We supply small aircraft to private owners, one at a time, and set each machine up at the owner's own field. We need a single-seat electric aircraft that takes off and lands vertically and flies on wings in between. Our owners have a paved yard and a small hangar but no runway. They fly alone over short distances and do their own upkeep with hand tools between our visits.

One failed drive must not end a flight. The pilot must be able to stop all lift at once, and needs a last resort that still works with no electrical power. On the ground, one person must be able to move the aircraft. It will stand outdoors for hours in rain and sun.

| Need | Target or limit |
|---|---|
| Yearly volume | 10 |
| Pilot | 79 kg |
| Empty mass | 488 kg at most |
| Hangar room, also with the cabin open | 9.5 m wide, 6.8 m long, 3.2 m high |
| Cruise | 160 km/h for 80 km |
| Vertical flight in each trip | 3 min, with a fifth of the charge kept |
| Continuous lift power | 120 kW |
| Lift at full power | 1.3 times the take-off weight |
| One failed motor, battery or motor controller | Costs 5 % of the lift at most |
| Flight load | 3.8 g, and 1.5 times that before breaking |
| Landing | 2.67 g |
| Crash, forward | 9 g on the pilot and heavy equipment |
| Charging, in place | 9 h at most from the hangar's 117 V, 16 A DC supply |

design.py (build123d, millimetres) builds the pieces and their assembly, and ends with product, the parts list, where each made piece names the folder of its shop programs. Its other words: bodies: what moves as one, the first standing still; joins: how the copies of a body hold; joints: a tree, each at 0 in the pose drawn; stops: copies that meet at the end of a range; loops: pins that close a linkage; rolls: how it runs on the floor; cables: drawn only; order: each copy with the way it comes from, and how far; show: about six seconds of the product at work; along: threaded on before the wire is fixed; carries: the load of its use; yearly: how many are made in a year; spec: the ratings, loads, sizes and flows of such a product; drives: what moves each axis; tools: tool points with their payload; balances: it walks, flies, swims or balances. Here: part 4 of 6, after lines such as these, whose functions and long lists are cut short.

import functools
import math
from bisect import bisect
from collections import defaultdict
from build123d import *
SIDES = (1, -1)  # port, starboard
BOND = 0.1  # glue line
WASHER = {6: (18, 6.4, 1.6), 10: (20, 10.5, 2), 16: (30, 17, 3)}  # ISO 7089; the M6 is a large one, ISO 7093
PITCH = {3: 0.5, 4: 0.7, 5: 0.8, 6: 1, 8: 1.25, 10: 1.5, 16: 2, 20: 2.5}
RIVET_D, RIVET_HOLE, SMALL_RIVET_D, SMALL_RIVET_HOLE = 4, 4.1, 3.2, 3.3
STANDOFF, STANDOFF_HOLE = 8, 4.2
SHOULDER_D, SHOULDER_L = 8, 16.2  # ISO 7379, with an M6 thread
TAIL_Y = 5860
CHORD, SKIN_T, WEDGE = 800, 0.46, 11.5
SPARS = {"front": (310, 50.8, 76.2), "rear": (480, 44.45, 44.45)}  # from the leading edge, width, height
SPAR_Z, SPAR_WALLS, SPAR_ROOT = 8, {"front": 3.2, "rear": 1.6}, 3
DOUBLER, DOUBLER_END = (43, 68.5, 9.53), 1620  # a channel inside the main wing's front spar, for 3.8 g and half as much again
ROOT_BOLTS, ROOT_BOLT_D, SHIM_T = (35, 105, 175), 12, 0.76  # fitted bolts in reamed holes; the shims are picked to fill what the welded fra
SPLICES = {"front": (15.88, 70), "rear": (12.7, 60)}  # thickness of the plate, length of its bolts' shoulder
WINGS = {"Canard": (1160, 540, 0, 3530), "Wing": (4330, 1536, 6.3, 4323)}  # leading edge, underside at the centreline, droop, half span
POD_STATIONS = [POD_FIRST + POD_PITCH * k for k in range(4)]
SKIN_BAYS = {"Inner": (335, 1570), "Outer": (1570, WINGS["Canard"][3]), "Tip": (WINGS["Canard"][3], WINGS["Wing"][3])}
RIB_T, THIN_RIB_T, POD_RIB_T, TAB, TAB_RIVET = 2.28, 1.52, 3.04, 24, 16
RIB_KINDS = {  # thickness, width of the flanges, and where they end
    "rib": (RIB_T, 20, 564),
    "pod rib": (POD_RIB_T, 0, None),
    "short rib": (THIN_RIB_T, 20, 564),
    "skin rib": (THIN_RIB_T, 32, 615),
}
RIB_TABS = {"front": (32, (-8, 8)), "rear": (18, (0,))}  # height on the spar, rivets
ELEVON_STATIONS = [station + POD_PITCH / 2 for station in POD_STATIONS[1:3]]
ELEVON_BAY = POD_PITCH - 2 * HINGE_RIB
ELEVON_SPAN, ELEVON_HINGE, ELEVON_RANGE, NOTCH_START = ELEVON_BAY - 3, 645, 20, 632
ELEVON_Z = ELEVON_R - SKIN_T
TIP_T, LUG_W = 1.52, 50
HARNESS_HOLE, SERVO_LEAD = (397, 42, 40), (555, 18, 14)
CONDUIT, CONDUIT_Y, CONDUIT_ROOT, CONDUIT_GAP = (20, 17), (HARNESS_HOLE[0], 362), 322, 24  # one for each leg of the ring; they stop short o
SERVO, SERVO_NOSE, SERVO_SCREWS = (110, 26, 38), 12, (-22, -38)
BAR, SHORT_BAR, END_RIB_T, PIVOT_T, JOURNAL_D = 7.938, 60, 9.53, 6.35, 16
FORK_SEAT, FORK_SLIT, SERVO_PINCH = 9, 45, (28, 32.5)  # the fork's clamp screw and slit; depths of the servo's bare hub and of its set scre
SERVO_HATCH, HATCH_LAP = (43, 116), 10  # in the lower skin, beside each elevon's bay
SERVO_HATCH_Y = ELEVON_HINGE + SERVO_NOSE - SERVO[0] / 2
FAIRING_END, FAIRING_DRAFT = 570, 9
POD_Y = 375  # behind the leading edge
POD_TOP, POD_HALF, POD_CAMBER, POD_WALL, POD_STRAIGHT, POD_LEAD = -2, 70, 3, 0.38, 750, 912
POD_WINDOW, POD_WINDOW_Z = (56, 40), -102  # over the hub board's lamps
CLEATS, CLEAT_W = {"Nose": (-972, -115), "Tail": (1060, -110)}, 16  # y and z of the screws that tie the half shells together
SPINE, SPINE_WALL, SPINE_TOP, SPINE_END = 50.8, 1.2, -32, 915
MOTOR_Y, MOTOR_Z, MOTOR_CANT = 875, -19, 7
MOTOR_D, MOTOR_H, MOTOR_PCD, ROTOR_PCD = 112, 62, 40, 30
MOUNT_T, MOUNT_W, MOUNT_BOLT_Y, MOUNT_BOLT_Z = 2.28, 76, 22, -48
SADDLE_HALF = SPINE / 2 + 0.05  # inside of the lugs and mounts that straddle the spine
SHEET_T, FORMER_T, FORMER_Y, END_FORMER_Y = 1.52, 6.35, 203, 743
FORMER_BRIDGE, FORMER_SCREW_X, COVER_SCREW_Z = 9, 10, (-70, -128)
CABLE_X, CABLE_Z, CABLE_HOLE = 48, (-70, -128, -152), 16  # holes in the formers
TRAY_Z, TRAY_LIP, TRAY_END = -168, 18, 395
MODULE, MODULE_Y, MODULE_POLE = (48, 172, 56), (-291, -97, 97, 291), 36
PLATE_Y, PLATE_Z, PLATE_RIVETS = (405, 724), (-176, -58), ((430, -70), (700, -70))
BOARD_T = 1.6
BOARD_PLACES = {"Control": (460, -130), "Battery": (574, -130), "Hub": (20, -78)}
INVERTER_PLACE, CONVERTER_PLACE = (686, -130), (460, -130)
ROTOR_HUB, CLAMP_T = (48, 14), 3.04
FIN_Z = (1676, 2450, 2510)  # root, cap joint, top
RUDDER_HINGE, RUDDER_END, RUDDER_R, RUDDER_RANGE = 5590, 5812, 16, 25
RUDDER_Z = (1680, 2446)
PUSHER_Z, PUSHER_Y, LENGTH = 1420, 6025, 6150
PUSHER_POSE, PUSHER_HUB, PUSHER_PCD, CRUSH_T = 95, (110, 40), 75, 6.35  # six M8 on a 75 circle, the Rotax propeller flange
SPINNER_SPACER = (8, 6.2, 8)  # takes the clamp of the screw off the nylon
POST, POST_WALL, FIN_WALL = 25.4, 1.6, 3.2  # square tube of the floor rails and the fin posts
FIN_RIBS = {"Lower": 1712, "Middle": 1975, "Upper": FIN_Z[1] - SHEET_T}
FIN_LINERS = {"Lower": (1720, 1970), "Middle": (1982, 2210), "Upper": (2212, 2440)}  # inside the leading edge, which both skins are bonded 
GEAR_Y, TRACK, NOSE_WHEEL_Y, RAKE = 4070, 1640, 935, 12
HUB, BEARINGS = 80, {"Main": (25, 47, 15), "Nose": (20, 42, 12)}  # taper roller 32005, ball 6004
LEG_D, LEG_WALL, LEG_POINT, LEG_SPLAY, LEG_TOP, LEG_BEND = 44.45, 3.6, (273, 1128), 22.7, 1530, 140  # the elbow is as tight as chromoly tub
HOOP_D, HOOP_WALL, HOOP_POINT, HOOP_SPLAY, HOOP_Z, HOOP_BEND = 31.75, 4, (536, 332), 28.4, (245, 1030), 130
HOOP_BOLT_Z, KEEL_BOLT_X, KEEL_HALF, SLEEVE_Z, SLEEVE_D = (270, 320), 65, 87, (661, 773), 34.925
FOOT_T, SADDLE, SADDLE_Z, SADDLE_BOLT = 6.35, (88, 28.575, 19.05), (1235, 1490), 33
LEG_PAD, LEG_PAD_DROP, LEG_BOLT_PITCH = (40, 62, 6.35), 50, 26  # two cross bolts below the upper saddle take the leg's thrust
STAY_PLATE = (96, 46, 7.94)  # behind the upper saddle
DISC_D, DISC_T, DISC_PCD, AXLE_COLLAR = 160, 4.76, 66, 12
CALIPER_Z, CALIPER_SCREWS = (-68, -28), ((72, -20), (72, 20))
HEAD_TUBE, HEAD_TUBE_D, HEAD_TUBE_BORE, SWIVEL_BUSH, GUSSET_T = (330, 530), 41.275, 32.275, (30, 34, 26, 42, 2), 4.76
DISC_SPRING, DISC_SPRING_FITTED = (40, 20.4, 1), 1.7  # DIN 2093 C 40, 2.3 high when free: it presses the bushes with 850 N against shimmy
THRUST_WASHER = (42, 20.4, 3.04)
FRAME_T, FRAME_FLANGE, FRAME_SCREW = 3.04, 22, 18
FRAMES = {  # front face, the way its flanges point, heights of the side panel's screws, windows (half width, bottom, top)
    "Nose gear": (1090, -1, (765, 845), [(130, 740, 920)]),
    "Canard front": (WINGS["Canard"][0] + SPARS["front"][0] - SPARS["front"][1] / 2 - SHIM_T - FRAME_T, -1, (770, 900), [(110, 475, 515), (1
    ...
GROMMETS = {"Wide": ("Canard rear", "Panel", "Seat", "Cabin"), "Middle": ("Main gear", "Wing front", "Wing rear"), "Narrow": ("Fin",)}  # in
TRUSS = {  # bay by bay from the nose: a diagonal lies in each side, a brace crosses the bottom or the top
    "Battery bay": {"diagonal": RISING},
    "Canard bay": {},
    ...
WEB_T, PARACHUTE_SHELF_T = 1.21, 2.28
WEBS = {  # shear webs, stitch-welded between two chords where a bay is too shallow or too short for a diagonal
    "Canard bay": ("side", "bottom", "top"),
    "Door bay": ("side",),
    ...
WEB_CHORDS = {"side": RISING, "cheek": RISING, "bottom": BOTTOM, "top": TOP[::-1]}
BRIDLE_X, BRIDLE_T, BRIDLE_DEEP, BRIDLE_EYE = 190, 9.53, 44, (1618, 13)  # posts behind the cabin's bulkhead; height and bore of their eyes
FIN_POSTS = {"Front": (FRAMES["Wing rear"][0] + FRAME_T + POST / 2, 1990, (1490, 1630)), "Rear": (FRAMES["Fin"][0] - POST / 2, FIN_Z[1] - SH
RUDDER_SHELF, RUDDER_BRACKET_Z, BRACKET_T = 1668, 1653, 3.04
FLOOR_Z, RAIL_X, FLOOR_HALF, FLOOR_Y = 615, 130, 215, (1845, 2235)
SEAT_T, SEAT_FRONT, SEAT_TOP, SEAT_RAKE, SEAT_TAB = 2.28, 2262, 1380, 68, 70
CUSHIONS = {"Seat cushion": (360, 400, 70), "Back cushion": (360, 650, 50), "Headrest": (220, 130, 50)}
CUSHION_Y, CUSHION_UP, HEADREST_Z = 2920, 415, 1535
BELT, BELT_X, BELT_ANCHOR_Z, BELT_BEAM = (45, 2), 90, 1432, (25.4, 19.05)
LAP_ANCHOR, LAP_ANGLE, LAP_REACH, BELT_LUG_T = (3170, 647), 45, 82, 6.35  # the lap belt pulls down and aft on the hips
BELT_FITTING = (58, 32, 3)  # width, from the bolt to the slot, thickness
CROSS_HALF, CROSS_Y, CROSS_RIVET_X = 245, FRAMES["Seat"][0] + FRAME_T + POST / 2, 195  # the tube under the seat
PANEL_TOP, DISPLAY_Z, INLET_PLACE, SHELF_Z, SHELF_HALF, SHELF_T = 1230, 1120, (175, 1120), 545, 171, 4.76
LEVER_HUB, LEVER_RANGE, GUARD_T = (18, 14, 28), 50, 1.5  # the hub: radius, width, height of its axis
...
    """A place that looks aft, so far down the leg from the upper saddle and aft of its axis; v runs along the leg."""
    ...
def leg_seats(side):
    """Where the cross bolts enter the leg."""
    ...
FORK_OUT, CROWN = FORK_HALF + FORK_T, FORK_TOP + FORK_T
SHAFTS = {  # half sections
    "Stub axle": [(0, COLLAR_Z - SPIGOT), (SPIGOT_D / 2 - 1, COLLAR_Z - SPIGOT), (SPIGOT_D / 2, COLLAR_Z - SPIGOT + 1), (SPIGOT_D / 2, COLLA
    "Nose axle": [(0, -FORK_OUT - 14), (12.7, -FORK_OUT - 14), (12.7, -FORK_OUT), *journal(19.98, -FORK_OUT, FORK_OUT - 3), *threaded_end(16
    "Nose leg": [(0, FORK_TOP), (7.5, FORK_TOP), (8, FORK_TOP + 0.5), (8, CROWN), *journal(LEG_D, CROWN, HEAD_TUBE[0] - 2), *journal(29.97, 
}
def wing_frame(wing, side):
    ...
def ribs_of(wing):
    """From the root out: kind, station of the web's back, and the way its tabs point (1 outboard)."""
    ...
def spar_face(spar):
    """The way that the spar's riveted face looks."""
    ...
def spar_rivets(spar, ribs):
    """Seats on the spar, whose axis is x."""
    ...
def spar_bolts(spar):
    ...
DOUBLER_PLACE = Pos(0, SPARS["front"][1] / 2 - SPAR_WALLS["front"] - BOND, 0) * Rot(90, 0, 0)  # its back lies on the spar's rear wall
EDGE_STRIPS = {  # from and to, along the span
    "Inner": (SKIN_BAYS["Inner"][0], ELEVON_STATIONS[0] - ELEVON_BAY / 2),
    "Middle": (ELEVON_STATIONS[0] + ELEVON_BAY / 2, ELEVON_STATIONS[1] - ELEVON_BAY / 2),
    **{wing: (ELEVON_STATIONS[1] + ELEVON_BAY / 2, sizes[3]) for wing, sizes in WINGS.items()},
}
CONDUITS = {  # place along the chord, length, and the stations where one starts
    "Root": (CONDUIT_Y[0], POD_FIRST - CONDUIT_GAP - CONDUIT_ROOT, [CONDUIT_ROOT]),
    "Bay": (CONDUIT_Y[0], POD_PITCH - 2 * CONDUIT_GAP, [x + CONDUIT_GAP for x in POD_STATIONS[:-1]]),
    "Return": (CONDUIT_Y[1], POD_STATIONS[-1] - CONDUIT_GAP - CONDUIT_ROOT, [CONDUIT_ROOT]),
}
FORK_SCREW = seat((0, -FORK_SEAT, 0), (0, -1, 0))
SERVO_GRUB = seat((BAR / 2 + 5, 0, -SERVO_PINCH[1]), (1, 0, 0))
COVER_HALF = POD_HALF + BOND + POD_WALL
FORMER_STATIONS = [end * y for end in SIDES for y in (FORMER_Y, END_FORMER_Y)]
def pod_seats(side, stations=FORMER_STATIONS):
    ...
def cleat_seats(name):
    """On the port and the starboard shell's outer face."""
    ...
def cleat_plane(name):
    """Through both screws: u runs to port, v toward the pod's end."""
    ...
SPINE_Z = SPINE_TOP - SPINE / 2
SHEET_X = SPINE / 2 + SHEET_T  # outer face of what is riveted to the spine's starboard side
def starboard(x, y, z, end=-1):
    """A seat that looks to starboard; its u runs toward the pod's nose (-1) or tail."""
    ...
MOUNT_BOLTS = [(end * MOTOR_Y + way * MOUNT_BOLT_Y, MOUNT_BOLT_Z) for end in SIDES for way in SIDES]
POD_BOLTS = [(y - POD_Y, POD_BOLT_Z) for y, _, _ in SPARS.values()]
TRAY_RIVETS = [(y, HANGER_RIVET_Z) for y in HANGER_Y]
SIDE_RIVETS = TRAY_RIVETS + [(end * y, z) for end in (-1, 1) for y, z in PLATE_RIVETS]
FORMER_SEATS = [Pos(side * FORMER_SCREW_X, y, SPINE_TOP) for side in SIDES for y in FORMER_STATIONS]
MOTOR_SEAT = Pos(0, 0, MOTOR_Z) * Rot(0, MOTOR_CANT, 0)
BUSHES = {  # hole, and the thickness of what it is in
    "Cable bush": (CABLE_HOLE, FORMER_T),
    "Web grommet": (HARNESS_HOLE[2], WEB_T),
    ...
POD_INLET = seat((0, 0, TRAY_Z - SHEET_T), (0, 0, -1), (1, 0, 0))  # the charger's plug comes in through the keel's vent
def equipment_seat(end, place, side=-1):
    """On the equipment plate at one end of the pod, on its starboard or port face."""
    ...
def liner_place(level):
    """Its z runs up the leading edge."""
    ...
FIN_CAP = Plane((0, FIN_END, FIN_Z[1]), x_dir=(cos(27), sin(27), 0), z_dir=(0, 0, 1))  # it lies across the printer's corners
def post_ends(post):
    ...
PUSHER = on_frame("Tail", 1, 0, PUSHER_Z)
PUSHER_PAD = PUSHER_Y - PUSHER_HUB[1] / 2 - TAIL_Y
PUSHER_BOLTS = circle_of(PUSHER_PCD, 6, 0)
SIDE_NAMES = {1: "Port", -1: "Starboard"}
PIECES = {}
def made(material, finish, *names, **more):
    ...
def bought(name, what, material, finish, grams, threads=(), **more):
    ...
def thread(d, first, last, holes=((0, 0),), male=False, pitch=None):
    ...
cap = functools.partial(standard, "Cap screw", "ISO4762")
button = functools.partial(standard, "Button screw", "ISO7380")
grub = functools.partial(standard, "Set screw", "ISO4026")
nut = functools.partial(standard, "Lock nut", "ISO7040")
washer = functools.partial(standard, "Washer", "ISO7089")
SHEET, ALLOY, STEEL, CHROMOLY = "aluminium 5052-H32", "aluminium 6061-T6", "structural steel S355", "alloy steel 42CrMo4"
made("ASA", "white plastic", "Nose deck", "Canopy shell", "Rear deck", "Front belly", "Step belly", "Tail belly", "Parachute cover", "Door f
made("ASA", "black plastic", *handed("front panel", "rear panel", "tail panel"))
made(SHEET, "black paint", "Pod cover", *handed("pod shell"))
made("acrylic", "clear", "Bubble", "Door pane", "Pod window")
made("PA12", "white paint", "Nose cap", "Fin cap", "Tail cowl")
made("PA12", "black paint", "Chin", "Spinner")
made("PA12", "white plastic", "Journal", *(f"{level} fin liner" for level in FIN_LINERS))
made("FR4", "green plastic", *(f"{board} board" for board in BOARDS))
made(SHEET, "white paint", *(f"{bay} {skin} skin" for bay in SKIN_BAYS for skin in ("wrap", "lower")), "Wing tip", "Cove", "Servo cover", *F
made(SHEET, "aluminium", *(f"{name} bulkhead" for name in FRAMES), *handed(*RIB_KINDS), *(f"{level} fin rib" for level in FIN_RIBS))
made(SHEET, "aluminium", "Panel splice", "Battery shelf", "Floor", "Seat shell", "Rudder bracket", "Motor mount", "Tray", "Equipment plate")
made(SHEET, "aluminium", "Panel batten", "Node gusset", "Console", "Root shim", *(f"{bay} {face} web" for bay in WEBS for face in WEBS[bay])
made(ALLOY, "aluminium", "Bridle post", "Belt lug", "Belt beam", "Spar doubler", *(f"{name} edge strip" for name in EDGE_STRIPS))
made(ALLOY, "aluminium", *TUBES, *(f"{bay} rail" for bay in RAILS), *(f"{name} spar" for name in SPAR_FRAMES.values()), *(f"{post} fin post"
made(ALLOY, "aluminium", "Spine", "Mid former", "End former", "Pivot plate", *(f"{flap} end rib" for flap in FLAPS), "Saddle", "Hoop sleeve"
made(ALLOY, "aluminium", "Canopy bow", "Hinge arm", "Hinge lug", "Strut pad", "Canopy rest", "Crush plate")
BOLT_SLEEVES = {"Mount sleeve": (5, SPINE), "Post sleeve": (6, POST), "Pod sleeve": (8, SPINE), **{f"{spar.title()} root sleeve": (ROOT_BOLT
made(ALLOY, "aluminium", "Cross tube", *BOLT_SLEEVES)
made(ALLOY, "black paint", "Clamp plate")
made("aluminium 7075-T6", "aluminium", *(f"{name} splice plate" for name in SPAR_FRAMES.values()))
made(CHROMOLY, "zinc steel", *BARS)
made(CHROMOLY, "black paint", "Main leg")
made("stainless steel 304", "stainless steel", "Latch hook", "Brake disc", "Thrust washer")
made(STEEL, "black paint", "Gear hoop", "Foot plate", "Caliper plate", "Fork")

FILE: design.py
for shaft, steel, size in (("Stub axle", CHROMOLY, 16), ("Nose axle", STEEL, 16), ("Nose leg", STEEL, 20)):
    made(steel, "black paint", shaft, threads=thread(size, SHAFTS[shaft][-4][1], SHAFTS[shaft][-1][1], male=True))

LIFT_MOTOR = "brushless outrunner motor 117 V 6 kW, stator 98 x 37, 9 N m rated, 12 N m peak, with two sealed ball bearings and Hall sensors"
CRUISE_MOTOR = "brushless outrunner motor 117 V 30 kW, 80 N m rated, 125 N m peak, with thrust bearing pair and resolver"
SERVO_UNIT = "sealed geared servo actuator 7.5 V 30 W, 10 N m rated, 18 N m peak, hollow output with position sensor"
bought("Lift motor stator", LIFT_MOTOR, "copper", "blackened steel", 850, thread(5, 0, 10, circle_of(MOTOR_PCD, 4)))
bought("Lift motor bell", LIFT_MOTOR, "steel", "black paint", 610, thread(4, MOTOR_H, MOTOR_H - 10, circle_of(ROTOR_PCD, 4)))
bought("Pusher motor stator", CRUISE_MOTOR, "copper", "blackened steel", 4200, thread(8, 0, 10, PUSHER_BOLTS))
bought("Pusher motor bell", CRUISE_MOTOR, "steel", "black paint", 3600, thread(8, PUSHER_PAD, PUSHER_PAD - 20, PUSHER_BOLTS))
bought("Anticlockwise rotor", "two-blade carbon propeller 32 x 11 inch, anticlockwise", "carbon fibre", "black plastic", 130)
bought("Clockwise rotor", "two-blade carbon propeller 32 x 11 inch, clockwise", "carbon fibre", "black plastic", 130)
bought("Propeller", "three-blade carbon pusher propeller 1100 x 1500", "carbon fibre", "black plastic", 1900)
bought("Servo case", SERVO_UNIT, "aluminium", "black paint", 330, thread(4, 0, -9, [(u, 0) for u in SERVO_SCREWS]))
bought("Servo output", SERVO_UNIT, "steel", "steel", 50, [{"male": False, "d": 4, "pitch": PITCH[4], "from": [8, 0, -SERVO_PINCH[1]], "to": [BAR / 2, 0, -SERVO_PINCH[1]]}])
bought("Battery module", "lithium polymer battery pack 14S 51.8 V 3.3 Ah 25 C in a hard, fire-resistant case, with cell protection, balancer, fuse and thermistor", "lithium polymer", "#c0281e plastic", 1000)
bought("Battery strap", "hook-and-loop strap 25 x 300", "fabric", "black fabric", 8, flexible=True)
for unit, what, finish, grams in (
    ("Lift inverter", "sealed motor inverter 117 V 80 A with galvanically isolated CAN and PWM inputs", "aluminium", 190),
    ("Converter", "isolated DC-DC converter 117 V to 7.5 V 8 A, with remote switch and servo signal on its output side", "aluminium", 150),
    ("Centre battery", "lithium battery pack 28S 117 V 163 Ah of high-energy cells, 3 C continuous and 5 C peak, in a vented aluminium case, with cell protection, balancer, thermistor, fuse, precharge, contactor with isolated control, and fused charging and auxiliary ports", "#c0281e paint", 73400),
    ("Avionics unit", "flight control computer 12 V 15 W with inertial unit, satellite receiver, barometer and compass", "dark grey paint", 1200),
    ("Telemetry unit", "telemetry radio 12 V 5 W", "dark grey paint", 300),
    ("Logic battery", "lithium iron phosphate battery pack 12 V 8 Ah, with cell protection, thermistor, fuse and remote switch", "black plastic", 1100),
    ("Logic converter", "isolated DC-DC battery charger 117 V to 14.2 V, two separate outputs of 8 A", "aluminium", 450),
    ("Charge socket", "sealed four-pole charging socket 250 V 16 A, touch-proof, in a surface housing with screw cap", "black plastic", 70),
    ("Switch box", "switch box 12 V with three guarded toggle switches: master A, master B and arming", "black plastic", 220),
    ("Lever base", "Hall-effect power lever 12 V, two channels, with friction brake", "black plastic", 220),
    ("Parachute", "ballistic recovery parachute for 750 kg, packed with its rocket, fired by a pull cable", "dark grey paint", 15000),
    ("Display", "flight display 12 V 10 W", "black plastic", 1100),
    ("Pusher inverter", "motor inverter 117 V 450 A with galvanically isolated CAN and PWM inputs", "aluminium", 2300),
    ("Stick base", "Hall-effect joystick 12 V, two channels, spring centred, with twist grip for yaw and thumb wheel for climb", "black plastic", 600),
    ("Brake cylinder", "hydraulic brake master cylinder with pedal, return spring and parking valve", "aluminium", 500),
):
    bought(unit, what, "aluminium", finish, grams, thread(UNITS[unit][1], 0, 2.5 * UNITS[unit][1], UNITS[unit][2]))
bought("Stick", PIECES["Stick base"]["bought"], "PA6", "black plastic", 250)
bought("Power lever", PIECES["Lever base"]["bought"], "PA6", "black plastic", 60)
bought("Brake pedal", PIECES["Brake cylinder"]["bought"], "aluminium", "aluminium", 450)
STOP_BUTTON, GAS_SPRING = "emergency stop switch 240 V 3 A, latching mushroom head, two changeover contacts", "gas spring 300 N, 485 between its eyes, stroke 200"
LATCH = "quarter-turn latch M16 with wing knob, end stops and detent"
bought("Stop button body", STOP_BUTTON, "PA6", "black plastic", 42, thread(22, -13, -0.5, male=True, pitch=1.5))
bought("Stop button head", STOP_BUTTON, "PA6", "red plastic", 14)
for name in ("Stop button nut", "Handle nut"):
    bought(name, "fixing ring M22 x 1.5", "PA6", "grey plastic", 4, thread(22, 0, 6, pitch=1.5))
bought("Stop guard", "protective shroud for a 22 mm mushroom button", "PA6", "yellow plastic", 22)
bought("Parachute handle", "parachute release handle with M22 bushing, safety pin and two auxiliary contacts", "aluminium", "red paint", 110, thread(22, -13, -0.5, male=True, pitch=1.5))
bought("Gas spring tube", GAS_SPRING, "mild steel S235", "black paint", 158)
bought("Gas spring rod", GAS_SPRING, "steel C35", "chrome", 115)
bought("Latch body", LATCH, "zinc", "black paint", 20, thread(16, -16, 0, male=True, pitch=1.5))
bought("Latch knob", LATCH, "zinc", "black paint", 30, thread(5, -HOOK_DEEP - HOOK_T + 0.2, 14 - HOOK_DEEP - HOOK_T))
SEAT_HARNESS = "four-point harness with rotary buckle and sewn-in anchor plates for 8 mm bolts"
bought("Harness", SEAT_HARNESS, "webbing", "black fabric", 900)
bought("Belt fitting", SEAT_HARNESS, "steel", "zinc steel", 45)
for cushion, grams in zip(CUSHIONS, (650, 700, 90)):
    bought(cushion, f"upholstered foam {cushion.lower()}", "foam", "#d9c8ad paint", grams)
for wheel, size, grams in (("Main", "440 x 130-8", (1900, 3200)), ("Nose", "13 x 5.00-6", (1000, 2200))):
    bought(f"{wheel} rim", f"aircraft wheel with tyre {size}", "aluminium", "aluminium" if wheel == "Main" else "black paint", grams[0], thread(6, -HUB / 2, BEARINGS[wheel][2] - HUB / 2, circle_of(DISC_PCD, 4)) * (wheel == "Main"))
    bought(f"{wheel} tyre", f"aircraft wheel with tyre {size}", "rubber", "black rubber", grams[1])
bought("Caliper", "hydraulic disc brake caliper with pads", "aluminium", "black paint", 350, thread(8, CALIPER_Z[0], CALIPER_Z[0] + 16, CALIPER_SCREWS))
bought("Swivel bush", "flanged plain bush 30 x 34 x 26, flange 42, plastic", "PA6-GF30", "dark grey plastic", 9)
bought("Hinge bush", "flanged sintered bronze bush 8 x 12 x 12, flange 16 x 2", "phosphor bronze", "bronze", 6)
bought("Shoulder screw", "shoulder screw 8 x 16, M6, ISO 7379, 12.9", "alloy steel 12.9", "blackened steel", 12, thread(6, -2.6, -11, male=True))
for size, (name, *_) in GROMMETS.items():
    half, low, high = FRAMES[name][3][0]
    bought(f"{size} grommet", f"rubber grommet edging for 3 mm sheet, round a slot of {2 * half} x {high - low}", "rubber", "black rubber", round(half / 9))
for name, (bore, wall) in BUSHES.items():
    bought(name, f"rubber grommet for a {bore} hole in {wall} plate, bore {bore - 3}", "rubber", "black rubber", 1)
for name, (_, length, _) in CONDUITS.items():
    bought(f"{name} conduit", f"nylon cable conduit {CONDUIT[0]} x {CONDUIT[1]}, cut to {length}", "PA6", "black plastic", round(0.06 * length))
bought("Root plug", "sealed circular bayonet connector pair, 16 poles 7.5 A, with adhesive-lined heat-shrink boot for 20 mm conduit", "PA6", "black plastic", 40)
for spar, (_, length) in SPLICES.items():
    bought(f"{spar.title()} root bolt", f"shoulder screw {ROOT_BOLT_D} x {length}, M10, ISO 7379, 12.9", "alloy steel 12.9", "blackened steel", round(23 + 0.89 * length), thread(10, -3, -16, male=True))
for name, grams in (("Bearing cup", 40), ("Bearing cone", 75)):
    bought(name, "sealed taper roller bearing 32005 RS, 25 x 47 x 15, greased, with a lip seal on its outer side", "bearing steel 100Cr6", "steel", grams)
bought("Disc spring", "disc spring DIN 2093 C 40, 40 x 20.4 x 1, pressed from 2.3 to 1.7 high, 850 N", "spring steel", "blackened steel", 7)
bought("Spinner spacer", "plain spacer 8 x 6.2 x 8", "stainless steel 304", "stainless steel", 1.3)
bought("Strut spacer", "plain spacer 14 x 8.2 x 6", "aluminium", "aluminium", 1.6)
RIVETS = {"Short rivet": (RIVET_D, SHEET_T + SPINE_WALL), "Middle rivet": (RIVET_D, RIB_T + SPAR_WALLS["rear"]), "Long rivet": (RIVET_D, RIB_T + SPAR_WALLS["front"]), "Former rivet": (SMALL_RIVET_D, FORMER_BRIDGE + SPINE_WALL)}
RIVETS |= {f"{spar.title()} {kind} rivet": (RIVET_D, thickness + wall) for kind, thickness in (("rib", THIN_RIB_T), ("pod rib", POD_RIB_T)) for spar, wall in SPAR_WALLS.items()}
for rivet, (size, grip) in RIVETS.items():
    bought(rivet, f"blind rivet {size} x {2 * math.ceil((grip + size) / 2)}, dome, aluminium, set in a grip of {grip:.1f}", "aluminium AlMg3.5", "aluminium", 0.7, set=True)
for name, what in (("Standoff", "STANDOFF M3x8"), ("Insert", "INSERT M3x4"), ("Inner ring", "BEARING 6004"), ("Outer ring", "BEARING 6004"), ("Tapping screw", "TAPPING 4.2x13"), ("Latch nut", "ISO4035 M16x1.5")):
    PIECES[name] = {"bought": what}
bought("Large washer", "large washer M6, ISO 7093, 18 x 6.4 x 1.6", "steel", "zinc steel", 2.8)
SKIN_SCREWS = {"Cover screw": (3, 10), "Panel screw": (3, 6)}
for name, (size, length) in SKIN_SCREWS.items():
    PIECES[name] = {"bought": f"ISO7380 M{size}x{length}", "finish": "blackened steel"}


# ---------------------------------------------------------------- assembly

PLACES, BODIES = defaultdict(list), defaultdict(list, airframe=[])
JOINS, JOINTS, STOPS, LOOPS, DRIVES, CABLES = [], [], [], [], [], []
UP, DOWN, AFT, FORE, PORT, STARBOARD = (0, 0, 1), (0, 0, -1), (0, 1, 0), (0, -1, 0), (1, 0, 0), (-1, 0, 0)
HERE, FLIP = Location(), Rot(180, 0, 0)


def copies(name, shape):
    return [place * shape for place in PLACES[name]]


def join(some, others, kind):
    JOINS.extend([a, b, kind] for a in some for b in others)


def pair(some, others, kind):
    JOINS.extend([a, b, kind] for a, b in zip(some, others))


class Bench:
    """A sub-assembly. Places and ways are given in its frame, and its pieces go on in the order they are fitted."""

    def __init__(self, frame=HERE, body="airframe"):
        self.frame, self.body, self.steps = frame, body, []

    def point(self, at):
        return [round(v, 3) for v in (self.frame * Pos(*at)).position]

    def way(self, way):
        return [round(v, 6) + 0 for v in ((self.frame * Pos(*way)).position - self.frame.position).normalized()]

    def axis(self, place):
        return self.way((place * Pos(0, 0, 1)).position - place.position)

    def approach(self, way, travel, then):
        return {"path": [[v * far for v in self.way(leg)] for leg, far in ((way, travel), then)]} if then else {"from": self.way(way), "travel": travel}

    def put(self, piece, place, body=None):
        PLACES[piece].append(self.frame * place)
        copy = f"{piece}-{len(PLACES[piece])}"
        BODIES[body or self.body].append(copy)
        return copy

    def fit(self, piece, places=(HERE,), way=UP, travel=100, body=None, then=None):
        """Pieces that come from one way, or round a corner."""
        fitted = [self.put(piece, place, body) for place in places]
        self.steps.append({"put": [*fitted], **(self.approach(way, travel, then) if self.steps else {})})
        return fitted

    def push(self, piece, seats, travel=25, body=None, then=None):
        """Pieces that each come in along their own axis."""
        fitted, ways = [self.put(piece, place, body) for place in seats], defaultdict(list)
        for copy, place in zip(fitted, seats):
            ways[tuple(round(v, 6) for v in Plane(place).z_dir)].append(copy)
        self.steps += [{"put": group, **self.approach(way, travel, then)} for way, group in ways.items()]
        return fitted

    def reach_in(self, piece, seats, travel, lift=-300):
        """Pieces that are passed up from under the keel, or let down from above, and then across to their own axis."""
        for place in seats:
            self.steps.append({"put": [self.put(piece, place)], "path": [[v * travel for v in self.axis(place)], [-place.position.X, 0, 0], [0, 0, lift]]})

    def unit(self, fixed, moving, place, body=None, travel=100):
        fitted = [self.put(fixed, place), self.put(moving, place, body)]
        self.steps.append({"put": fitted, "from": self.axis(place), "travel": travel})
        return fitted

    def bolt(self, d, length, seats, grip, clear=5, then=None):
        self.push(cap(d, length), seats, length + clear, then=then)
        self.push(nut(d), behind(seats, grip), length - grip + clear, then=then)

    def sleeve(self, sleeve, seats, tube):
        join(self.push(sleeve, seats, BOLT_SLEEVES[sleeve][1] + 5), tube, "glue")

    def rivet(self, rivet, seats, sheets, tube):
        """One sheet for each seat."""
        rivets = self.push(rivet, seats)
        pair(rivets, sheets, "stake")  # blind rivets, set by pulling their mandrels
        join(rivets, tube, "stake")

    def case(self, unit, place, wall, travel=30):
        """A bought case, screwed on from behind the wall that it stands on."""
        self.fit(unit, [place], Plane(place).z_dir, travel)
        self.screw_case(unit, place, wall)

    def screw_case(self, unit, place, wall, travel=None, then=None):
        d = UNITS[unit][1]
        self.push(button(d, {4: 8, 6: 12}[d]), behind(unit_holes(unit, place), wall), travel or 3 * d, then=then)

    def mount(self, name, bench, way, travel, then=None, **more):
        self.steps += [{"group": name, "steps": bench.steps}, {"put": [f"@{name}"], **self.approach(way, travel, then), **more}]

    def hinge(self, name, place, on=None, **more):
        """The body of that name turns about the place's z."""
        JOINTS.append({"name": name, "type": "hinge", "on": on or self.body, "moves": name, "at": self.point(place.position), "axis": self.axis(place), **more})

    def route(self, *points):
        return [["airframe", self.point(at), self.way(way)] for at, way in points]


def fit_board(bench, board, place, carrier):
    """place: on the far face of the sheet that the standoffs are pressed into."""
    join(bench.push("Standoff", around(place, board_holes(board))), carrier, "press")
    bench.push(f"{board} board", raised([place], STANDOFF))
    bench.push(button(3, 6), around(place, board_holes(board), STANDOFF + BOARD_T))


# Pods

PODS = [(wing, side, k) for wing in WINGS for side in SIDES for k in range(len(POD_STATIONS))]
RUDDER_POD = ("Wing", 1, 0)  # its converter feeds the rudder's servo
ROTORS = {}  # joint: the way it turns


def pod_frame(wing, side, k):
    return wing_frame(wing, side) * Pos(side * POD_STATIONS[k], POD_Y, 0)


def feeds_servo(wing, side, k):
    return k in (1, 2) or (wing, side, k) == RUDDER_POD


def rotor_hand(wing, side, k, end):
    return side * end * (-1) ** k


def mount_place(wing, side, k, end):
    """Each motor leans the way in which its thrust adds to its torque's yaw."""
    return Pos(0, end * MOTOR_Y, 0) * Rot(0, 0, 180 * ((rotor_hand(wing, side, k, end) > 0) == (wing == "Canard")))


def build_pod(aircraft, wing, side, k):
    name, frame = f"{SIDE_NAMES[side]} {wing} pod {k + 1}".lower(), pod_frame(wing, side, k)
    pod, tray, outside = Bench(frame), Bench(frame), Bench(frame)
    outside.steps = aircraft.steps
    spine, trough = pod.fit("Spine", [Pos(0, 0, SPINE_Z)]), tray.fit("Tray")
    riveted = trough * len(TRAY_RIVETS)
    for sleeve, bolts in (("Mount sleeve", MOUNT_BOLTS), ("Pod sleeve", POD_BOLTS)):
        pod.sleeve(sleeve, [starboard(0, y, z) for y, z in bolts], spine)
    fit_board(tray, "Hub", starboard(SPINE / 2, *BOARD_PLACES["Hub"]), trough)
    tray.case("Charge socket", POD_INLET, SHEET_T)
    for y in MODULE_Y:
        module, strap = tray.fit("Battery module", [Pos(0, y, TRAY_Z)]), [tray.put("Battery strap", Pos(0, y, TRAY_Z))]
        tray.steps.append({"put": strap, "in_place": "wound"})
        join(strap, module + trough, "tie")  # wrapped round and closed by hook and loop
    pod.mount(f"{name} tray", tray, STARBOARD, 80)
    for end, where in ((-1, "fore"), (1, "aft")):
        electrics, drive = Bench(frame), Bench(frame * mount_place(wing, side, k, end))
        carrier = electrics.fit("Equipment plate", [seat((-SPINE / 2 - SHEET_T * (end > 0), 0, 0), (end, 0, 0), (0, end, 0))])
        riveted += carrier * len(PLATE_RIVETS)
        if end > 0 and feeds_servo(wing, side, k):
            electrics.case("Converter", equipment_seat(end, CONVERTER_PLACE, 1), SHEET_T)
        for board in ("Control", "Battery"):
            fit_board(electrics, board, equipment_seat(end, BOARD_PLACES[board]) * Pos(0, 0, -SHEET_T), carrier)
        electrics.case("Lift inverter", equipment_seat(end, INVERTER_PLACE), SHEET_T)
        pod.mount(f"{name} {where} electrics", electrics, STARBOARD, 80)
        rotor = f"{name} {where} rotor"
        drive.fit("Motor mount")
        motor = drive.unit("Lift motor stator", "Lift motor bell", MOTOR_SEAT, rotor)
        drive.push(cap(5, 10), behind(around(MOTOR_SEAT, circle_of(MOTOR_PCD, 4)), MOUNT_T))
        drive.hinge(rotor, MOTOR_SEAT)
        DRIVES.append({"joint": rotor, "by": motor, "rated": 9, "peak": 12, "speed": 28800})
        ROTORS[rotor] = rotor_hand(wing, side, k, end)
        pod.mount(f"{name} {where} motor", drive, UP, 60)
    pod.rivet("Short rivet", [starboard(SHEET_X, y, z) for y, z in SIDE_RIVETS], riveted, spine)
    pod.bolt(5, 65, [starboard(SADDLE_HALF + MOUNT_T, y, z) for y, z in MOUNT_BOLTS], 2 * (SADDLE_HALF + MOUNT_T))
    formers = [pod.put("Mid former" if abs(y) == FORMER_Y else "End former", Plane.XZ.offset(-y).location) for y in FORMER_STATIONS]
    pod.steps.append({"put": formers, "from": pod.way(UP), "travel": 300})
    pod.rivet("Former rivet", raised(FORMER_SEATS, FORMER_BRIDGE), formers * len(SIDES), spine)
    ways = [(former, (-CABLE_X, y, CABLE_Z[abs(y) == FORMER_Y])) for former, y in zip(formers, FORMER_STATIONS)] + [(formers[0], (CABLE_X, FORMER_Y, CABLE_Z[0]))] * feeds_servo(wing, side, k)
    pair(pod.push("Cable bush", [seat(at, AFT) for _, at in ways], 12), [former for former, _ in ways], "snap")
    outside.mount(name, pod, DOWN, 120)
    outside.bolt(8, 70, [starboard(SADDLE_HALF + POD_RIB_T, y, z) for y, z in POD_BOLTS], 2 * (SADDLE_HALF + POD_RIB_T), 60, (AFT, 1200))
    shell, cover = Bench(frame), Bench(frame)
    shell.fit("Port pod shell")
    for end in CLEATS:
        shell.fit(f"{end} cleat", [cleat_plane(end).location], STARBOARD)
    shell.push("Panel screw", [cleat_seats(end)[1] for end in CLEATS])
    outside.mount(f"{name} port shell", shell, PORT, 150)
    outside.fit("Starboard pod shell", way=STARBOARD, travel=150)
    outside.push("Panel screw", [cleat_seats(end)[-1] for end in CLEATS])
    join(cover.fit("Pod cover"), cover.push("Pod window", [seat((BOND - COVER_HALF + POD_WALL, 0, POD_WINDOW_Z), PORT, AFT)]), "glue")
    outside.mount(f"{name} cover", cover, STARBOARD, 100)
    outside.push("Cover screw", pod_seats(1) + pod_seats(-1))
    for end, where in ((-1, "fore"), (1, "aft")):
        rotor = f"{name} {where} rotor"
        hub = mount_place(wing, side, k, end) * MOTOR_SEAT * Pos(0, 0, MOTOR_H) * Rot(0, 0, 90)
        outside.push("Anticlockwise rotor" if ROTORS[rotor] > 0 else "Clockwise rotor", [hub], body=rotor)
        outside.push("Clamp plate", raised([hub], ROTOR_HUB[1]), body=rotor)
        outside.push(cap(4, 25), around(hub, circle_of(ROTOR_PCD, 4), ROTOR_HUB[1] + CLAMP_T), 30, rotor)


# Wings and control surfaces


def flap_end(place, length, end):
    """The inner face of a flap's end rib, z pointing out of the flap."""
    return place * Pos(0, 0, end * (length / 2 - END_RIB_T)) * Rot(90 - 90 * end, 0, 0)


def hang_flap(bench, flap, place, length, body, name, bars):
    panel, ends = Bench(bench.frame, body), [place * Pos(0, 0, end * (length - END_RIB_T) / 2) for end in SIDES]
    skin = panel.fit(flap, [place])
    forks = [panel.fit(f"{flap} end rib", [end], end.position - place.position, 25)[0] for end in ends]
    join(forks, skin, "glue")
    bench.mount(name, panel, (place * Pos(1, 0, 0)).position - place.position, 250)
    bench.push(cap(4, 20), [end * FORK_SCREW for end in ends], 30, body)
    pair(forks, bars, "clamp")


def fit_servo(bench, place, wall, body, neutral=0):
    """place: the servo's mounting face, z toward the wall."""
    servo = [bench.put("Servo case", place), bench.put("Servo output", place * Rot(0, 0, neutral), body)]
    bench.steps.append({"put": servo, "from": bench.axis(place * FLIP), "travel": 10})
    bench.push(button(4, 8), around(place, [(u, 0) for u in SERVO_SCREWS], wall), 12)
    return servo


def fit_pivot(bench, place, wall, body, neutral=0):
    """place: the pivot plate's seat, z away from the wall."""
    bench.push("Pivot plate", [place], 10)
    bench.push(button(4, 8), behind(around(place, [(u, 0) for u in SERVO_SCREWS]), wall), 12)
    bench.fit("Journal", [place * Rot(0, 0, neutral)], -Plane(place).z_dir, 12, body)


ELEVONS = []

def build_half_wing(aircraft, wing, side):
    name, reach, out = f"{SIDE_NAMES[side]} {wing}".lower(), WINGS[wing][3], (side, 0, 0)
    half, elevon = Bench(wing_frame(wing, side)), f"{name} elevon"
    beams = {spar: Pos(0, y, SPAR_Z + height / 2) * Rot(0, 90 - 90 * side, 0) for spar, (y, _, height) in SPARS.items()}
    spars = [half.put(f"{wing} {spar} spar", place) for spar, place in beams.items()]
    half.steps.append({"put": spars})
    if wing == "Wing":
        join(half.fit("Spar doubler", [beams["front"] * DOUBLER_PLACE], (-side, 0, 0), DOUBLER_END), spars[:1], "glue")  # bedded in epoxy, and pinned by the root's sleeves
    ribs = {(kind, x, way): half.put(f"{SIDE_NAMES[side * way]} {kind}", Plane.YZ.offset(side * x).location) for kind, x, way in ribs_of(wing)}
    between = lambda first, last, flanges=0: [rib for (kind, x, _), rib in ribs.items() if first - flanges * RIB_KINDS[kind][1] < x < last]
    half.steps.append({"put": list(ribs.values()), "from": half.way(out), "travel": reach})
    for beam, (spar, place) in zip(spars, beams.items()):
        half.sleeve(f"{spar.title()} root sleeve", [place * hole for hole in raised(spar_bolts(spar), -SPARS[spar][1] / 2)], [beam])
        for rivet, thickness in (("Long rivet" if spar == "front" else "Middle rivet", RIB_T), (f"{spar.title()} rib rivet", THIN_RIB_T), (f"{spar.title()} pod rib rivet", POD_RIB_T)):
            these = [rib for rib in ribs if RIB_KINDS[rib[0]][0] == thickness]
            half.rivet(rivet, [place * hole for hole in raised(spar_rivets(spar, these), thickness)], [ribs[rib] for rib in these for _ in RIB_TABS[spar][1]], [beam])
    for run, (y, length, starts) in CONDUITS.items():
        for x in starts:
            conduit = half.push(f"{run} conduit", [seat((side * x, y, HARNESS_HOLE[1]), out)], reach - x)
            join(conduit, between(x, x + length), "glue")
            if x == CONDUIT_ROOT:
                join(half.fit("Root plug", [seat((side * x, y, HARNESS_HOLE[1]), out)], (-side, 0, 0), 30), conduit, "glue")
    for x in POD_STATIONS[1:3]:
        join(half.push("Rib grommet", [seat((side * (x + SADDLE_HALF + POD_RIB_T / 2), *SERVO_LEAD[:2]), out)], 12), [ribs["pod rib", x + SADDLE_HALF, 1]], "snap")
    axis = lambda x: seat((side * x, ELEVON_HINGE, ELEVON_Z), out, (0, 1, 0))
    panels = [seat((side * x, ELEVON_HINGE, ELEVON_Z), PORT, (0, cos(WEDGE / 2), -sin(WEDGE / 2))) for x in ELEVON_STATIONS]
    servos = [fit_servo(half, axis(x - ELEVON_BAY / 2 - RIB_T), RIB_T, elevon, -side * WEDGE / 2) for x in ELEVON_STATIONS]
    for x in ELEVON_STATIONS:
        fit_pivot(half, axis(x + ELEVON_BAY / 2 + RIB_T), RIB_T, elevon, -side * WEDGE / 2)
    bars = half.fit("Short bar", [flap_end(panels[0], ELEVON_SPAN, -side)], out, 70, elevon)
    bars += half.fit("Long bar", [flap_end(panels[0], ELEVON_SPAN, side)], out, 200, elevon)
    bars += half.fit("Short bar", [flap_end(panels[1], ELEVON_SPAN, side)], (-side, 0, 0), 70, elevon)
    half.push(grub(4, 5), [axis(x - ELEVON_BAY / 2 - RIB_T) * Rot(0, 0, -side * WEDGE / 2) * SERVO_GRUB for x in ELEVON_STATIONS], 10, elevon)
    bays = {bay: (Pos(side * (first + last) / 2, 0, 0), between(first, last, 1)) for bay, (first, last) in SKIN_BAYS.items() if last <= reach}
    wraps = {bay: half.fit(f"{bay} wrap skin", [place], out, reach - SKIN_BAYS[bay][0] + 10) for bay, (place, _) in bays.items()}  # slid on dry; the epoxy is injected over the flanges from the open underside
    strips = {EDGE_STRIPS[run]: half.fit(f"{run} edge strip", [Pos(side * sum(EDGE_STRIPS[run]) / 2, 0, 0)], DOWN)[0] for run in ("Inner", "Middle", wing)}
    coves = half.fit("Cove", [Pos(side * x, 0, 0) for x in ELEVON_STATIONS], DOWN)
    for bay, (place, under) in bays.items():
        lower = half.fit(f"{bay} lower skin", [place * Pos(0, 0, -SKIN_T / 2) * Rot(0, 90 - 90 * side, 0)], DOWN)
        first, last = SKIN_BAYS[bay]
        join(wraps[bay] + lower, under + coves * (bay == "Outer") + [wedge for (start, end), wedge in strips.items() if start < last and end > first], "glue")
        for bush, y, stations in (("Skin grommet", HARNESS_HOLE[0], POD_STATIONS), ("Lead grommet", SERVO_LEAD[0], POD_STATIONS[1:3])):
            join(half.push(bush, [seat((side * x, y, -SKIN_T / 2), DOWN) for x in stations if first < x < last], 12), lower, "snap")
        join(wraps[bay], lower, "glue")  # structural epoxy
        if bay == "Outer":
            covers = [Pos(side * (x - (ELEVON_BAY + SERVO_HATCH[0] + HATCH_LAP) / 2), SERVO_HATCH_Y, -2 * SKIN_T - BOND) for x in ELEVON_STATIONS]
            join(half.fit("Servo cover", covers, DOWN), lower, "glue")  # taped on
    join(half.fit("Wing tip", [Pos(side * (reach + TIP_T / 2), 0, 0)], out), wraps[bay] + spars, "glue")
    for k, where in enumerate(("inner", "outer")):
        hang_flap(half, "Elevon", panels[k], ELEVON_SPAN, elevon, f"{elevon} {where} panel", bars[k : k + 2][::-side])
    half.hinge(elevon, panels[0], range=[-ELEVON_RANGE, ELEVON_RANGE])
    DRIVES.extend({"joint": elevon, "by": servo, "rated": 10, "peak": 18, "speed": 120} for servo in servos)
    ELEVONS.append(elevon)
    fairing = half.fit(f"{SIDE_NAMES[side]} {wing.lower()} fairing", [seat((0, 0, 0), out, (0, side, 0))], (-side, 0, 0), FAIRING_END + 20)
    aircraft.mount(name, half, half.way(out), 400)
    return fairing


def mount_wing(aircraft, wing):
    """Both halves slide in between the bulkheads' shims. The canard's bay is closed but for its webs' windows."""
    y, z, _, _ = WINGS[wing]
    for spar, (middle, width, height) in SPARS.items():
        for side in SIDES:
            shim = wing_frame(wing, side) * seat((0, middle + spar_face(spar) * width / 2, SPAR_Z + height / 2), (0, spar_face(spar), 0), (side, 0, 0))
            aircraft.fit("Root shim", [shim], Plane(shim).x_dir, 400)
    fairings = [build_half_wing(aircraft, wing, side)[0] for side in SIDES]
    for spar, (middle, width, height) in SPARS.items():
        way, thickness = spar_face(spar), SPLICES[spar][0]
        face = y + middle + (width / 2 if spar == "front" else -width / 2 - thickness)
        step = {"from": [0, -way, 0], "travel": 40}
        if wing == "Canard":  # passed up on end, and swung down
            pivot = ROOT_BOLTS[-1] - 15
            step = {"turn": {"at": [pivot, face, z + SPAR_Z + height / 2], "axis": list(AFT), "angle": 90}, "path": [[-pivot, -way * 45, 0], [0, 0, -600]]}
        aircraft.steps.append({"put": [aircraft.put(f"{wing} {spar} splice plate", Pos(0, 0, z) * across(face, thickness))], **step})
    bring = aircraft.reach_in if wing == "Canard" else aircraft.push
    for spar, (thickness, shoulder) in SPLICES.items():
        seats, grip = root_seats(wing, spar), FRAME_T + SHIM_T + SPARS[spar][1] + thickness
        above = {"lift": 600} if (wing, spar) == ("Canard", "front") else {}  # through the battery's bay, while it is empty
        bring(f"{spar.title()} root bolt", raised(seats, -shoulder), shoulder + 30, **above)
        bring(washer(10), behind(seats, grip), 20)
        bring(nut(10), behind(seats, grip + WASHER[10][2]), 20)
    return fairings


RUDDER, RUDDER_SERVO = seat((0, RUDDER_HINGE, sum(RUDDER_Z) / 2), UP, AFT), seat((0, 0, -BRACKET_T), UP, FORE)


def build_tail(aircraft):
    """Pusher, rudder servo and cowl, while the frame is open."""
    motor = aircraft.unit("Pusher motor stator", "Pusher motor bell", PUSHER, "pusher")
    PLACES["Pusher motor bell"][0] *= Rot(0, 0, PUSHER_POSE)
    aircraft.push(cap(8, 12), PUSHER_SEATS)
    aircraft.hinge("pusher", PUSHER * FLIP)
    DRIVES.append({"joint": "pusher", "by": motor, "rated": 80, "peak": 125, "speed": 18000})
    aircraft.fit("Tail cowl", [Pos(0, TAIL_Y, PUSHER_Z)], AFT, 200)
    aircraft.push("Tapping screw", COWL_SEATS)
    bracket = Bench(Pos(0, RUDDER_HINGE, RUDDER_SHELF))
    bracket.fit("Rudder bracket")
    servo = fit_servo(bracket, RUDDER_SERVO, BRACKET_T, "rudder", 90)
    aircraft.mount("rudder servo", bracket, UP, 80)
    aircraft.push(button(3, 8), raised(BRACKET_SEATS, BRACKET_T))
    bar = aircraft.fit("Short bar", [flap_end(RUDDER, RUDDER_Z[1] - RUDDER_Z[0], -1)], UP, 70, "rudder")
    aircraft.push(grub(4, 5), [bracket.frame * RUDDER_SERVO * Rot(0, 0, 90) * SERVO_GRUB], 10, "rudder")
    DRIVES.append({"joint": "rudder", "by": servo, "rated": 10, "peak": 18, "speed": 120})
    return bar


def build_fin(aircraft, drive_bar):
    fin, length = Bench(), RUDDER_Z[1] - RUDDER_Z[0]
    posts = [fin.put(f"{post} fin post", Pos(0, y, post_ends(post)[0])) for post, (y, _, _) in FIN_POSTS.items()]
    fin.steps.append({"put": posts})
    for tube, (y, _, heights) in zip(posts, FIN_POSTS.values()):
        fin.sleeve("Post sleeve", [seat((0, y, z), AFT) for z in heights], [tube])
    ribs = [fin.fit(f"{level} fin rib", [Pos(0, RUDDER_HINGE, z + SHEET_T) * Rot(0, 180, 0)], UP, FIN_Z[2] - z)[0] for level, z in FIN_RIBS.items()]
    join(ribs[:2], posts, "weld")  # TIG
    join(ribs[2:], posts[1:], "weld")
    fit_pivot(fin, seat((0, RUDDER_HINGE, FIN_Z[1]), UP, AFT), SHEET_T, "rudder")
    pivot_bar = fin.fit("Short bar", [flap_end(RUDDER, length, 1)], DOWN, 70, "rudder")
    skins = fin.fit("Port fin skin", way=PORT)
    liners = [fin.fit(f"{level} fin liner", [liner_place(level)], STARBOARD)[0] for level in FIN_LINERS]
    skins += fin.fit("Starboard fin skin", way=STARBOARD)
    join(skins, ribs + liners + fin.fit("Fin cap", [FIN_CAP.location]), "glue")  # toughened methacrylate
    aircraft.mount("fin", fin, UP, 250)
    for post in FIN_POSTS:
        aircraft.push(cap(6, 40), post_seats(post), 125, then=(DOWN, 500))
        aircraft.push("Large washer", behind(post_seats(post), FRAME_T + POST), 125, then=(DOWN, 500))
        aircraft.push(nut(6), behind(post_seats(post), FRAME_T + POST + WASHER[6][2]), 125, then=(DOWN, 500))
    hang_flap(aircraft, "Rudder", RUDDER, length, "rudder", "rudder", pivot_bar + drive_bar)
    aircraft.hinge("rudder", RUDDER, range=[-RUDDER_RANGE, RUDDER_RANGE])


def fit_propeller(aircraft):
    pad = PUSHER * Rot(0, 0, PUSHER_POSE) * Pos(0, 0, PUSHER_PAD)
    top = pad * Pos(0, 0, PUSHER_HUB[1] + CRUSH_T)
    aircraft.fit("Propeller", [pad * Pos(0, 0, PUSHER_HUB[1] / 2) * FLIP], AFT, body="pusher")
    aircraft.push("Crush plate", raised([pad], PUSHER_HUB[1]), body="pusher")
    aircraft.push(cap(8, 60), around(top, PUSHER_BOLTS), 70, "pusher")
    aircraft.push("Spinner", [top], 80, "pusher")
    aircraft.push("Spinner spacer", [top], 120, "pusher")
    aircraft.push(cap(6, 16), raised([top], SPINNER_SPACER[2]), 120, "pusher")


# Body


def fit_bay(aircraft, bay, front, tubes):
    """Builds a bay onto its front bulkhead; gives what the next one is welded to."""

    def fit_tubes(stays):
        fitted = {(tube, side): aircraft.put(tube, tube_place(tube, side)) for tube in TUBES if tube.startswith(bay) and tube.endswith("upper stay") == stays for side in tube_sides(tube)}
        aircraft.steps.append({"put": [*fitted.values()], "from": list(AFT), "travel": 100})
        tubes.update(fitted)
        return [*fitted.values()]

    members, short = fit_tubes(stays=False), []
    for face in WEBS.get(bay, ()):
        for side in web_sides(face):
            web = aircraft.fit(f"{bay} {face} web", [web_plane(bay, face, side).location], {"bottom": DOWN, "top": UP}.get(face, (-side, 0, 0)), 60)
            join(web, [tubes[f"{bay} {level} tube", side * way] for level, way in WEB_CHORDS[face][face == "cheek" :]], "weld")
            (short if (bay, face) == ("Seat bay", "bottom") else members).extend(web)
    for kind, beside in TRUSS[bay].items():
        for side in tube_sides(kind):
            for end, (level, way) in enumerate(beside):
                place, out = gusset_place(bay, kind, end, side)
                join(aircraft.fit("Node gusset", [place], (out.X, 0, out.Z), 15), [tubes[f"{bay} {kind}", side], tubes[f"{bay} {level} tube", side * way]], "weld")
    if bay == "Root bay":
        plates = aircraft.fit("Stay plate", [behind_leg(side, 0, SADDLE[1] + FRAME_T) for side in SIDES], AFT, 15, then=(UP, 300))
        short = fit_tubes(stays=True)
        join(plates, front, "weld")
        pair(short, plates, "weld")
    elif f"{bay} upper stay" in TUBES:
        members += fit_tubes(stays=True)
    if bay in RAILS:
        members += aircraft.fit(f"{bay} rail", [Pos(side * RAIL_X, RAILS[bay][0], FLOOR_Z - POST / 2) for side in SIDES], AFT)
    if bay == "Battery bay":
        members += aircraft.fit("Battery shelf", [SHELF * Pos(0, 0, -SHELF_T)], AFT)
    join(members, front, "weld")
    return members + short


def build_frame(aircraft):
    """TIG-welded in a jig, from the nose back."""
    bulkheads, tubes, open_ends = {}, {}, []
    for name, bay in zip(FRAMES, [*TRUSS, None]):
        bulkheads[name] = aircraft.fit(f"{name} bulkhead", [frame_place(name)], AFT)
        join(open_ends, bulkheads[name], "weld")
        open_ends = fit_bay(aircraft, bay, bulkheads[name], tubes) if bay else []
    beam = aircraft.fit("Belt beam", [Pos(0, frame_face("Cabin", 1) + BELT_BEAM[0] / 2, BELT_ANCHOR_Z)], AFT)
    posts = aircraft.fit("Bridle post", [lengthwise(BRIDLE_X, BRIDLE_T, side) for side in SIDES], UP, 400)
    join(posts, [*beam, *bulkheads["Cabin"]], "weld")
    join(beam, bulkheads["Cabin"], "weld")
    pair(posts, [tubes["Gear bay upper stay", side] for side in SIDES], "weld")
    for side in SIDES:
        join(aircraft.fit("Belt lug", [lengthwise(BELT_LUG_X, BELT_LUG_T, side)], (-side, 0, 0)), [tubes["Seat bay lower tube", side]], "weld")
        console = aircraft.fit("Console", [Pos(0, 0, CONSOLE_Z - FRAME_T * (side > 0)) * Rot(0, 90 - 90 * side, 0)])
        join(console, [tubes["Door bay upper tube", side], *bulkheads["Seat"]], "weld")
    lugs = aircraft.fit("Hinge lug", [lengthwise(HINGE_X - ARM_T, ARM_T, side) for side in SIDES], AFT)
    join(lugs, bulkheads["Canard rear"], "weld")
    pair(aircraft.fit("Strut pad", [lengthwise(HINGE_X, STRUT_PAD, side) * Pos(*STRUT_FOOT) for side in SIDES], AFT), lugs, "weld")
    join(aircraft.fit("Canopy rest", [lengthwise(REST_X, REST_T, side) for side in SIDES], FORE), bulkheads["Cabin"], "weld")
    aircraft.push(cap(8, 8), [seat((side * REST_X, *KEEPER_PLACE), (-side, 0, 0)) for side in SIDES])
    join(aircraft.fit("Cross tube", [Pos(0, CROSS_Y, FLOOR_Z - POST / 2)]), bulkheads["Seat"], "weld")
    join(aircraft.fit("Keel plate", [across(FOOT_Y, FOOT_T)], DOWN), bulkheads["Main gear"], "weld")
    join(aircraft.fit("Leg pad", [behind_leg(side, LEG_PAD_DROP, LEG_D / 2) for side in SIDES], UP, 300), bulkheads["Main gear"], "weld")
    gussets = aircraft.fit("Gusset", [lengthwise(HEAD_TUBE_D / 2, GUSSET_T, side) for side in SIDES], FORE)
    head = aircraft.fit("Head tube", [NOSE_GEAR * Pos(0, 0, HEAD_TUBE[0])], FORE)
    join(gussets, head + bulkheads["Nose gear"], "weld")
    join(aircraft.push("Swivel bush", [NOSE_GEAR * Pos(0, 0, HEAD_TUBE[0]) * FLIP, NOSE_GEAR * Pos(0, 0, HEAD_TUBE[1])], 30), head, "press")
    fit_board(aircraft, "Control", TAIL_BOARD, bulkheads["Fin"])


def fit_equipment(aircraft):
    for size, names in GROMMETS.items():
        slots = [Pos(0, 0, sum(FRAMES[name][3][0][1:]) / 2) * across(FRAMES[name][0], FRAME_T / 2) for name in names]
        pair(aircraft.fit(f"{size} grommet", slots, FORE, 10), [f"{name} bulkhead-1" for name in names], "snap")
    for unit, x, z in CABIN_UNITS:
        travel, way = (40, (x, 0, 0)) if x else (110, PORT) if z == LOGIC_Z else (40, UP)
        aircraft.fit(unit, [on_frame("Cabin", 1, x, z)], AFT, travel, then=(way, 450))
        aircraft.screw_case(unit, on_frame("Cabin", 1, x, z), FRAME_T)
    join(aircraft.push("Shelf grommet", raised([SHELF_LEAD], -PARACHUTE_SHELF_T / 2), 12), ["Gear bay top web-1"], "snap")
    harness = Axis((wing_frame("Canard", 1) * Pos(0, *HARNESS_HOLE[:2])).position, PORT)
    for k, plane in enumerate(web_plane("Canard bay", "side", side) for side in SIDES):
        join(aircraft.push("Web grommet", [seat(plane.intersect(harness), plane.z_dir)], 12), [f"Canard bay side web-{k + 1}"], "snap")
    aircraft.fit("Parachute", [PARACHUTE], UP, 450)
    aircraft.screw_case("Parachute", PARACHUTE, PARACHUTE_SHELF_T, 36, (PORT, 600))
    aircraft.case("Pusher inverter", PUSHER_INVERTER, FRAME_T)
    floor, shell = Bench(), Bench()
    floor.fit("Floor", [Pos(0, 0, FLOOR_Z)])
    for place in BRAKES:
        floor.unit("Brake cylinder", "Brake pedal", place)
        floor.screw_case("Brake cylinder", place, SEAT_T)
    aircraft.mount("floor", floor, UP, 700)
    aircraft.push("Middle rivet", around(HERE, FLOOR_RIVETS, PAN_Z))
    pan = shell.fit("Seat shell", [SEAT])
    stick = shell.unit("Stick base", "Stick", STICK, "stick")
    shell.screw_case("Stick base", STICK, SEAT_T)
    aircraft.hinge("stick", STICK * Pos(0, 0, STICK_BALL), type="ball", range=[-15, 15], holds_by=stick)  # it keeps no setting: its own spring centres it
    aircraft.mount("seat", shell, FORE, 5, (UP, 900))
    aircraft.push("Middle rivet", around(HERE, PAN_RIVETS, PAN_Z))
    join(aircraft.push("Back cushion", [SEAT * Pos(0, CUSHION_UP, SEAT_T)]) + aircraft.push("Seat cushion", [Pos(0, CUSHION_Y, PAN_Z)]), pan, "glue")  # on self-adhesive hook and loop
    belts, steel = [aircraft.put("Harness", HERE), *(aircraft.put("Belt fitting", place) for place in (*LAP_ANCHORS, *SHOULDER_ANCHORS))], BELT_FITTING[2]
    aircraft.steps.append({"put": belts, "from": aircraft.way((0, -1, 1)), "travel": 150})
    aircraft.bolt(8, 20, raised(LAP_ANCHORS, steel), steel + BELT_LUG_T)
    aircraft.bolt(8, 50, raised(SHOULDER_ANCHORS, steel), steel + SEAT_T + FRAME_T + BELT_BEAM[0])
    join(aircraft.push("Headrest", [on_frame("Cabin", -1, 0, HEADREST_Z)]), ["Cabin bulkhead-1"], "glue")
    aircraft.case("Display", DISPLAY, FRAME_T)
    aircraft.case("Charge socket", INLET, FRAME_T)
    aircraft.push("Stop guard", [STOP])
    aircraft.unit("Stop button body", "Stop button head", STOP * Pos(0, 0, GUARD_T))
    aircraft.push("Stop button nut", behind([STOP], FRAME_T), 50, then=(STARBOARD, 120))
    aircraft.push("Parachute handle", [HANDLE], 50)
    aircraft.push("Handle nut", behind([HANDLE], FRAME_T), 50, then=(PORT, 120))
    aircraft.case("Switch box", SWITCHES, FRAME_T)
    lever = aircraft.unit("Lever base", "Power lever", LEVER, "power lever")
    aircraft.screw_case("Lever base", LEVER, FRAME_T)
    aircraft.hinge("power lever", LEVER * LEVER_AXIS, range=[0, LEVER_RANGE], holds_by=lever)


def build_wheel(wheel, place, body, axle):
    """A wheel with its bearings; the inner rings belong to the axle's body."""
    bench, seats = Bench(place, body), raised([HERE, FLIP], HUB / 2 - BEARINGS[wheel][2])
    outer, inner, spacer = ("Bearing cup", "Bearing cone", "Main hub spacer") if wheel == "Main" else ("Outer ring", "Inner ring", "Hub spacer")
    rim, tyre = bench.unit(f"{wheel} rim", f"{wheel} tyre", HERE)
    for at in seats:
        rings = bench.unit(outer, inner, at, axle)
        join(rings[:1], [rim], "press")
        if at is seats[0]:
            bench.fit(spacer, [at * FLIP], DOWN, body=axle)
    bench.hinge(body, HERE, axle)
    WHEELS_ROLLING.append([body, tyre])
    return bench


WHEELS_ROLLING = []


def wheel_place(side):
    return seat((side * TRACK / 2, GEAR_Y, AXLE_Z), (side, 0, 0), AFT)


def fit_main_legs(aircraft):
    for side in SIDES:
        leg = Bench()
        tube = leg.fit("Main leg", [across(GEAR_Y, 0, side)])
        join(leg.fit("Foot plate", [across(FOOT_Y, FOOT_T, side)], AFT) + leg.push("Caliper plate", raised([wheel_place(side)], CALIPER_Z[0] - FOOT_T)) + leg.push("Stub axle", [wheel_place(side)], 60), tube, "weld")  # TIG
        saddles = aircraft.fit("Saddle", saddle_places(side), FORE, 30)
        aircraft.mount(f"{SIDE_NAMES[side].lower()} leg", leg, (side * sin(LEG_SPLAY), 0, -cos(LEG_SPLAY)), 500)
        join(saddles, tube, "clamp")
        grip = 2 * SADDLE[1] + FRAME_T
        heads = behind(saddle_seats(side), grip)
        aircraft.push(cap(8, 70), heads[:2], 90, then=((-side, 0, 1), 500))
        aircraft.push(cap(8, 80), raised(heads[2:], STAY_PLATE[2]), 90, then=((-side, 0, 1), 500))
        aircraft.push(nut(8), behind(heads, grip))
        aircraft.push(cap(8, 70), raised(leg_seats(side), LEG_PAD[2] + FRAME_T), 90, then=((side, 0, 1), 500))
        aircraft.push(nut(8), behind(leg_seats(side), LEG_D))


def fit_wheels(aircraft):
    hoop = Bench()
    tube = hoop.fit("Gear hoop", [across(FOOT_Y - HOOP_D / 2, 0)])
    join(hoop.push("Hoop sleeve", [seat((side * hoop_x(SLEEVE_Z[1]), FOOT_Y - HOOP_D / 2, SLEEVE_Z[1]), (side * sin(HOOP_SPLAY), 0, -cos(HOOP_SPLAY))) for side in SIDES], 650), tube, "glue")
    aircraft.mount("gear hoop", hoop, DOWN, 150)
    aircraft.bolt(8, 50, [seat((x, FOOT_Y + FOOT_T, z), AFT) for x, z in HOOP_BOLTS], FOOT_T + HOOP_D)
    for side in SIDES:
        name, place = f"{SIDE_NAMES[side].lower()} wheel", wheel_place(side)
        wheel, brake = build_wheel("Main", place, name, "airframe"), Bench(place)
        brake.fit("Brake disc", [Pos(0, 0, -HUB / 2 - DISC_T)], body=name)
        brake.fit("Caliper", way=PORT)
        wheel.mount(f"{name} brake", brake, DOWN, 60)
        wheel.push(button(6, 16), behind(around(HERE, circle_of(DISC_PCD, 4), -HUB / 2), DISC_T))
        aircraft.mount(name, wheel, (side, 0, 0), 160)
        aircraft.push(cap(8, 20), behind(around(place, CALIPER_SCREWS, CALIPER_Z[0]), FOOT_T))
        aircraft.push(washer(16), raised([place], HUB / 2), 40)
        aircraft.push(nut(16), raised([place], HUB / 2 + WASHER[16][2]), 40)
    fork, axle = Bench(NOSE_GEAR, "nose swivel"), seat((0, 0, 0), PORT, AFT)
    join(fork.fit("Fork"), fork.fit("Nose leg"), "weld")  # TIG
    wheel = build_wheel("Nose", NOSE_GEAR * axle, "nose wheel", "nose swivel")
    wheel.push("Fork spacer", raised([HERE, FLIP], HUB / 2), body="nose swivel")
    fork.mount("nose wheel", wheel, DOWN, 220)
    fork.fit("Nose axle", [axle], STARBOARD, 220)
    fork.push(washer(16), raised([axle], FORK_OUT), 40)
    fork.push(nut(16), raised([axle], FORK_OUT + WASHER[16][2]), 40)
    aircraft.mount("nose gear", fork, fork.way(DOWN), 320)
    top = NOSE_GEAR * Pos(0, 0, HEAD_TUBE[1] + SWIVEL_BUSH[4])
    thrust = aircraft.push("Thrust washer", [top], 40, "nose swivel")
    aircraft.push("Disc spring", raised([top], THRUST_WASHER[2]), 40, "nose swivel")
    aircraft.push(nut(20), raised([top], THRUST_WASHER[2] + DISC_SPRING_FITTED), 40, "nose swivel")
    aircraft.hinge("nose swivel", top, holds_by=[*thrust, "Swivel bush-2"])


def fit_gas_spring(aircraft, canopy, side):
    """Pinned to the canopy's arm on the bench; gives the seat of its foot."""
    rod, tube = (f"{SIDE_NAMES[side].lower()} gas spring {part}" for part in ("rod", "tube"))
    pins = [seat((side * (ARM_X + ARM_T), y, z), (side, 0, 0)) for y, z in (STRUT_FOOT, (STRUT_HEAD.X, STRUT_HEAD.Y))]
    foot, head = (place.position for place in raised(pins, (SHOULDER_L + STRUT_SPACER[2]) / 2))
    canopy.push("Strut spacer", pins[1:])
    spring = [canopy.put("Gas spring rod", seat(foot, head - foot, PORT), rod), canopy.put("Gas spring tube", seat(head, foot - head, PORT), tube)]
    canopy.steps.append({"put": spring, "from": [side, 0, 0], "travel": 30})
    canopy.push("Shoulder screw", pins[1:], 30)
    aircraft.hinge(rod, seat(foot, PORT))
    aircraft.hinge(tube, seat(head, head - foot), rod, type="slide")
    LOOPS.append({"between": [tube, "canopy"], "at": aircraft.point(head), "axis": list(PORT)})
    return pins[0]


LATCHES = ("port latch", "starboard latch")
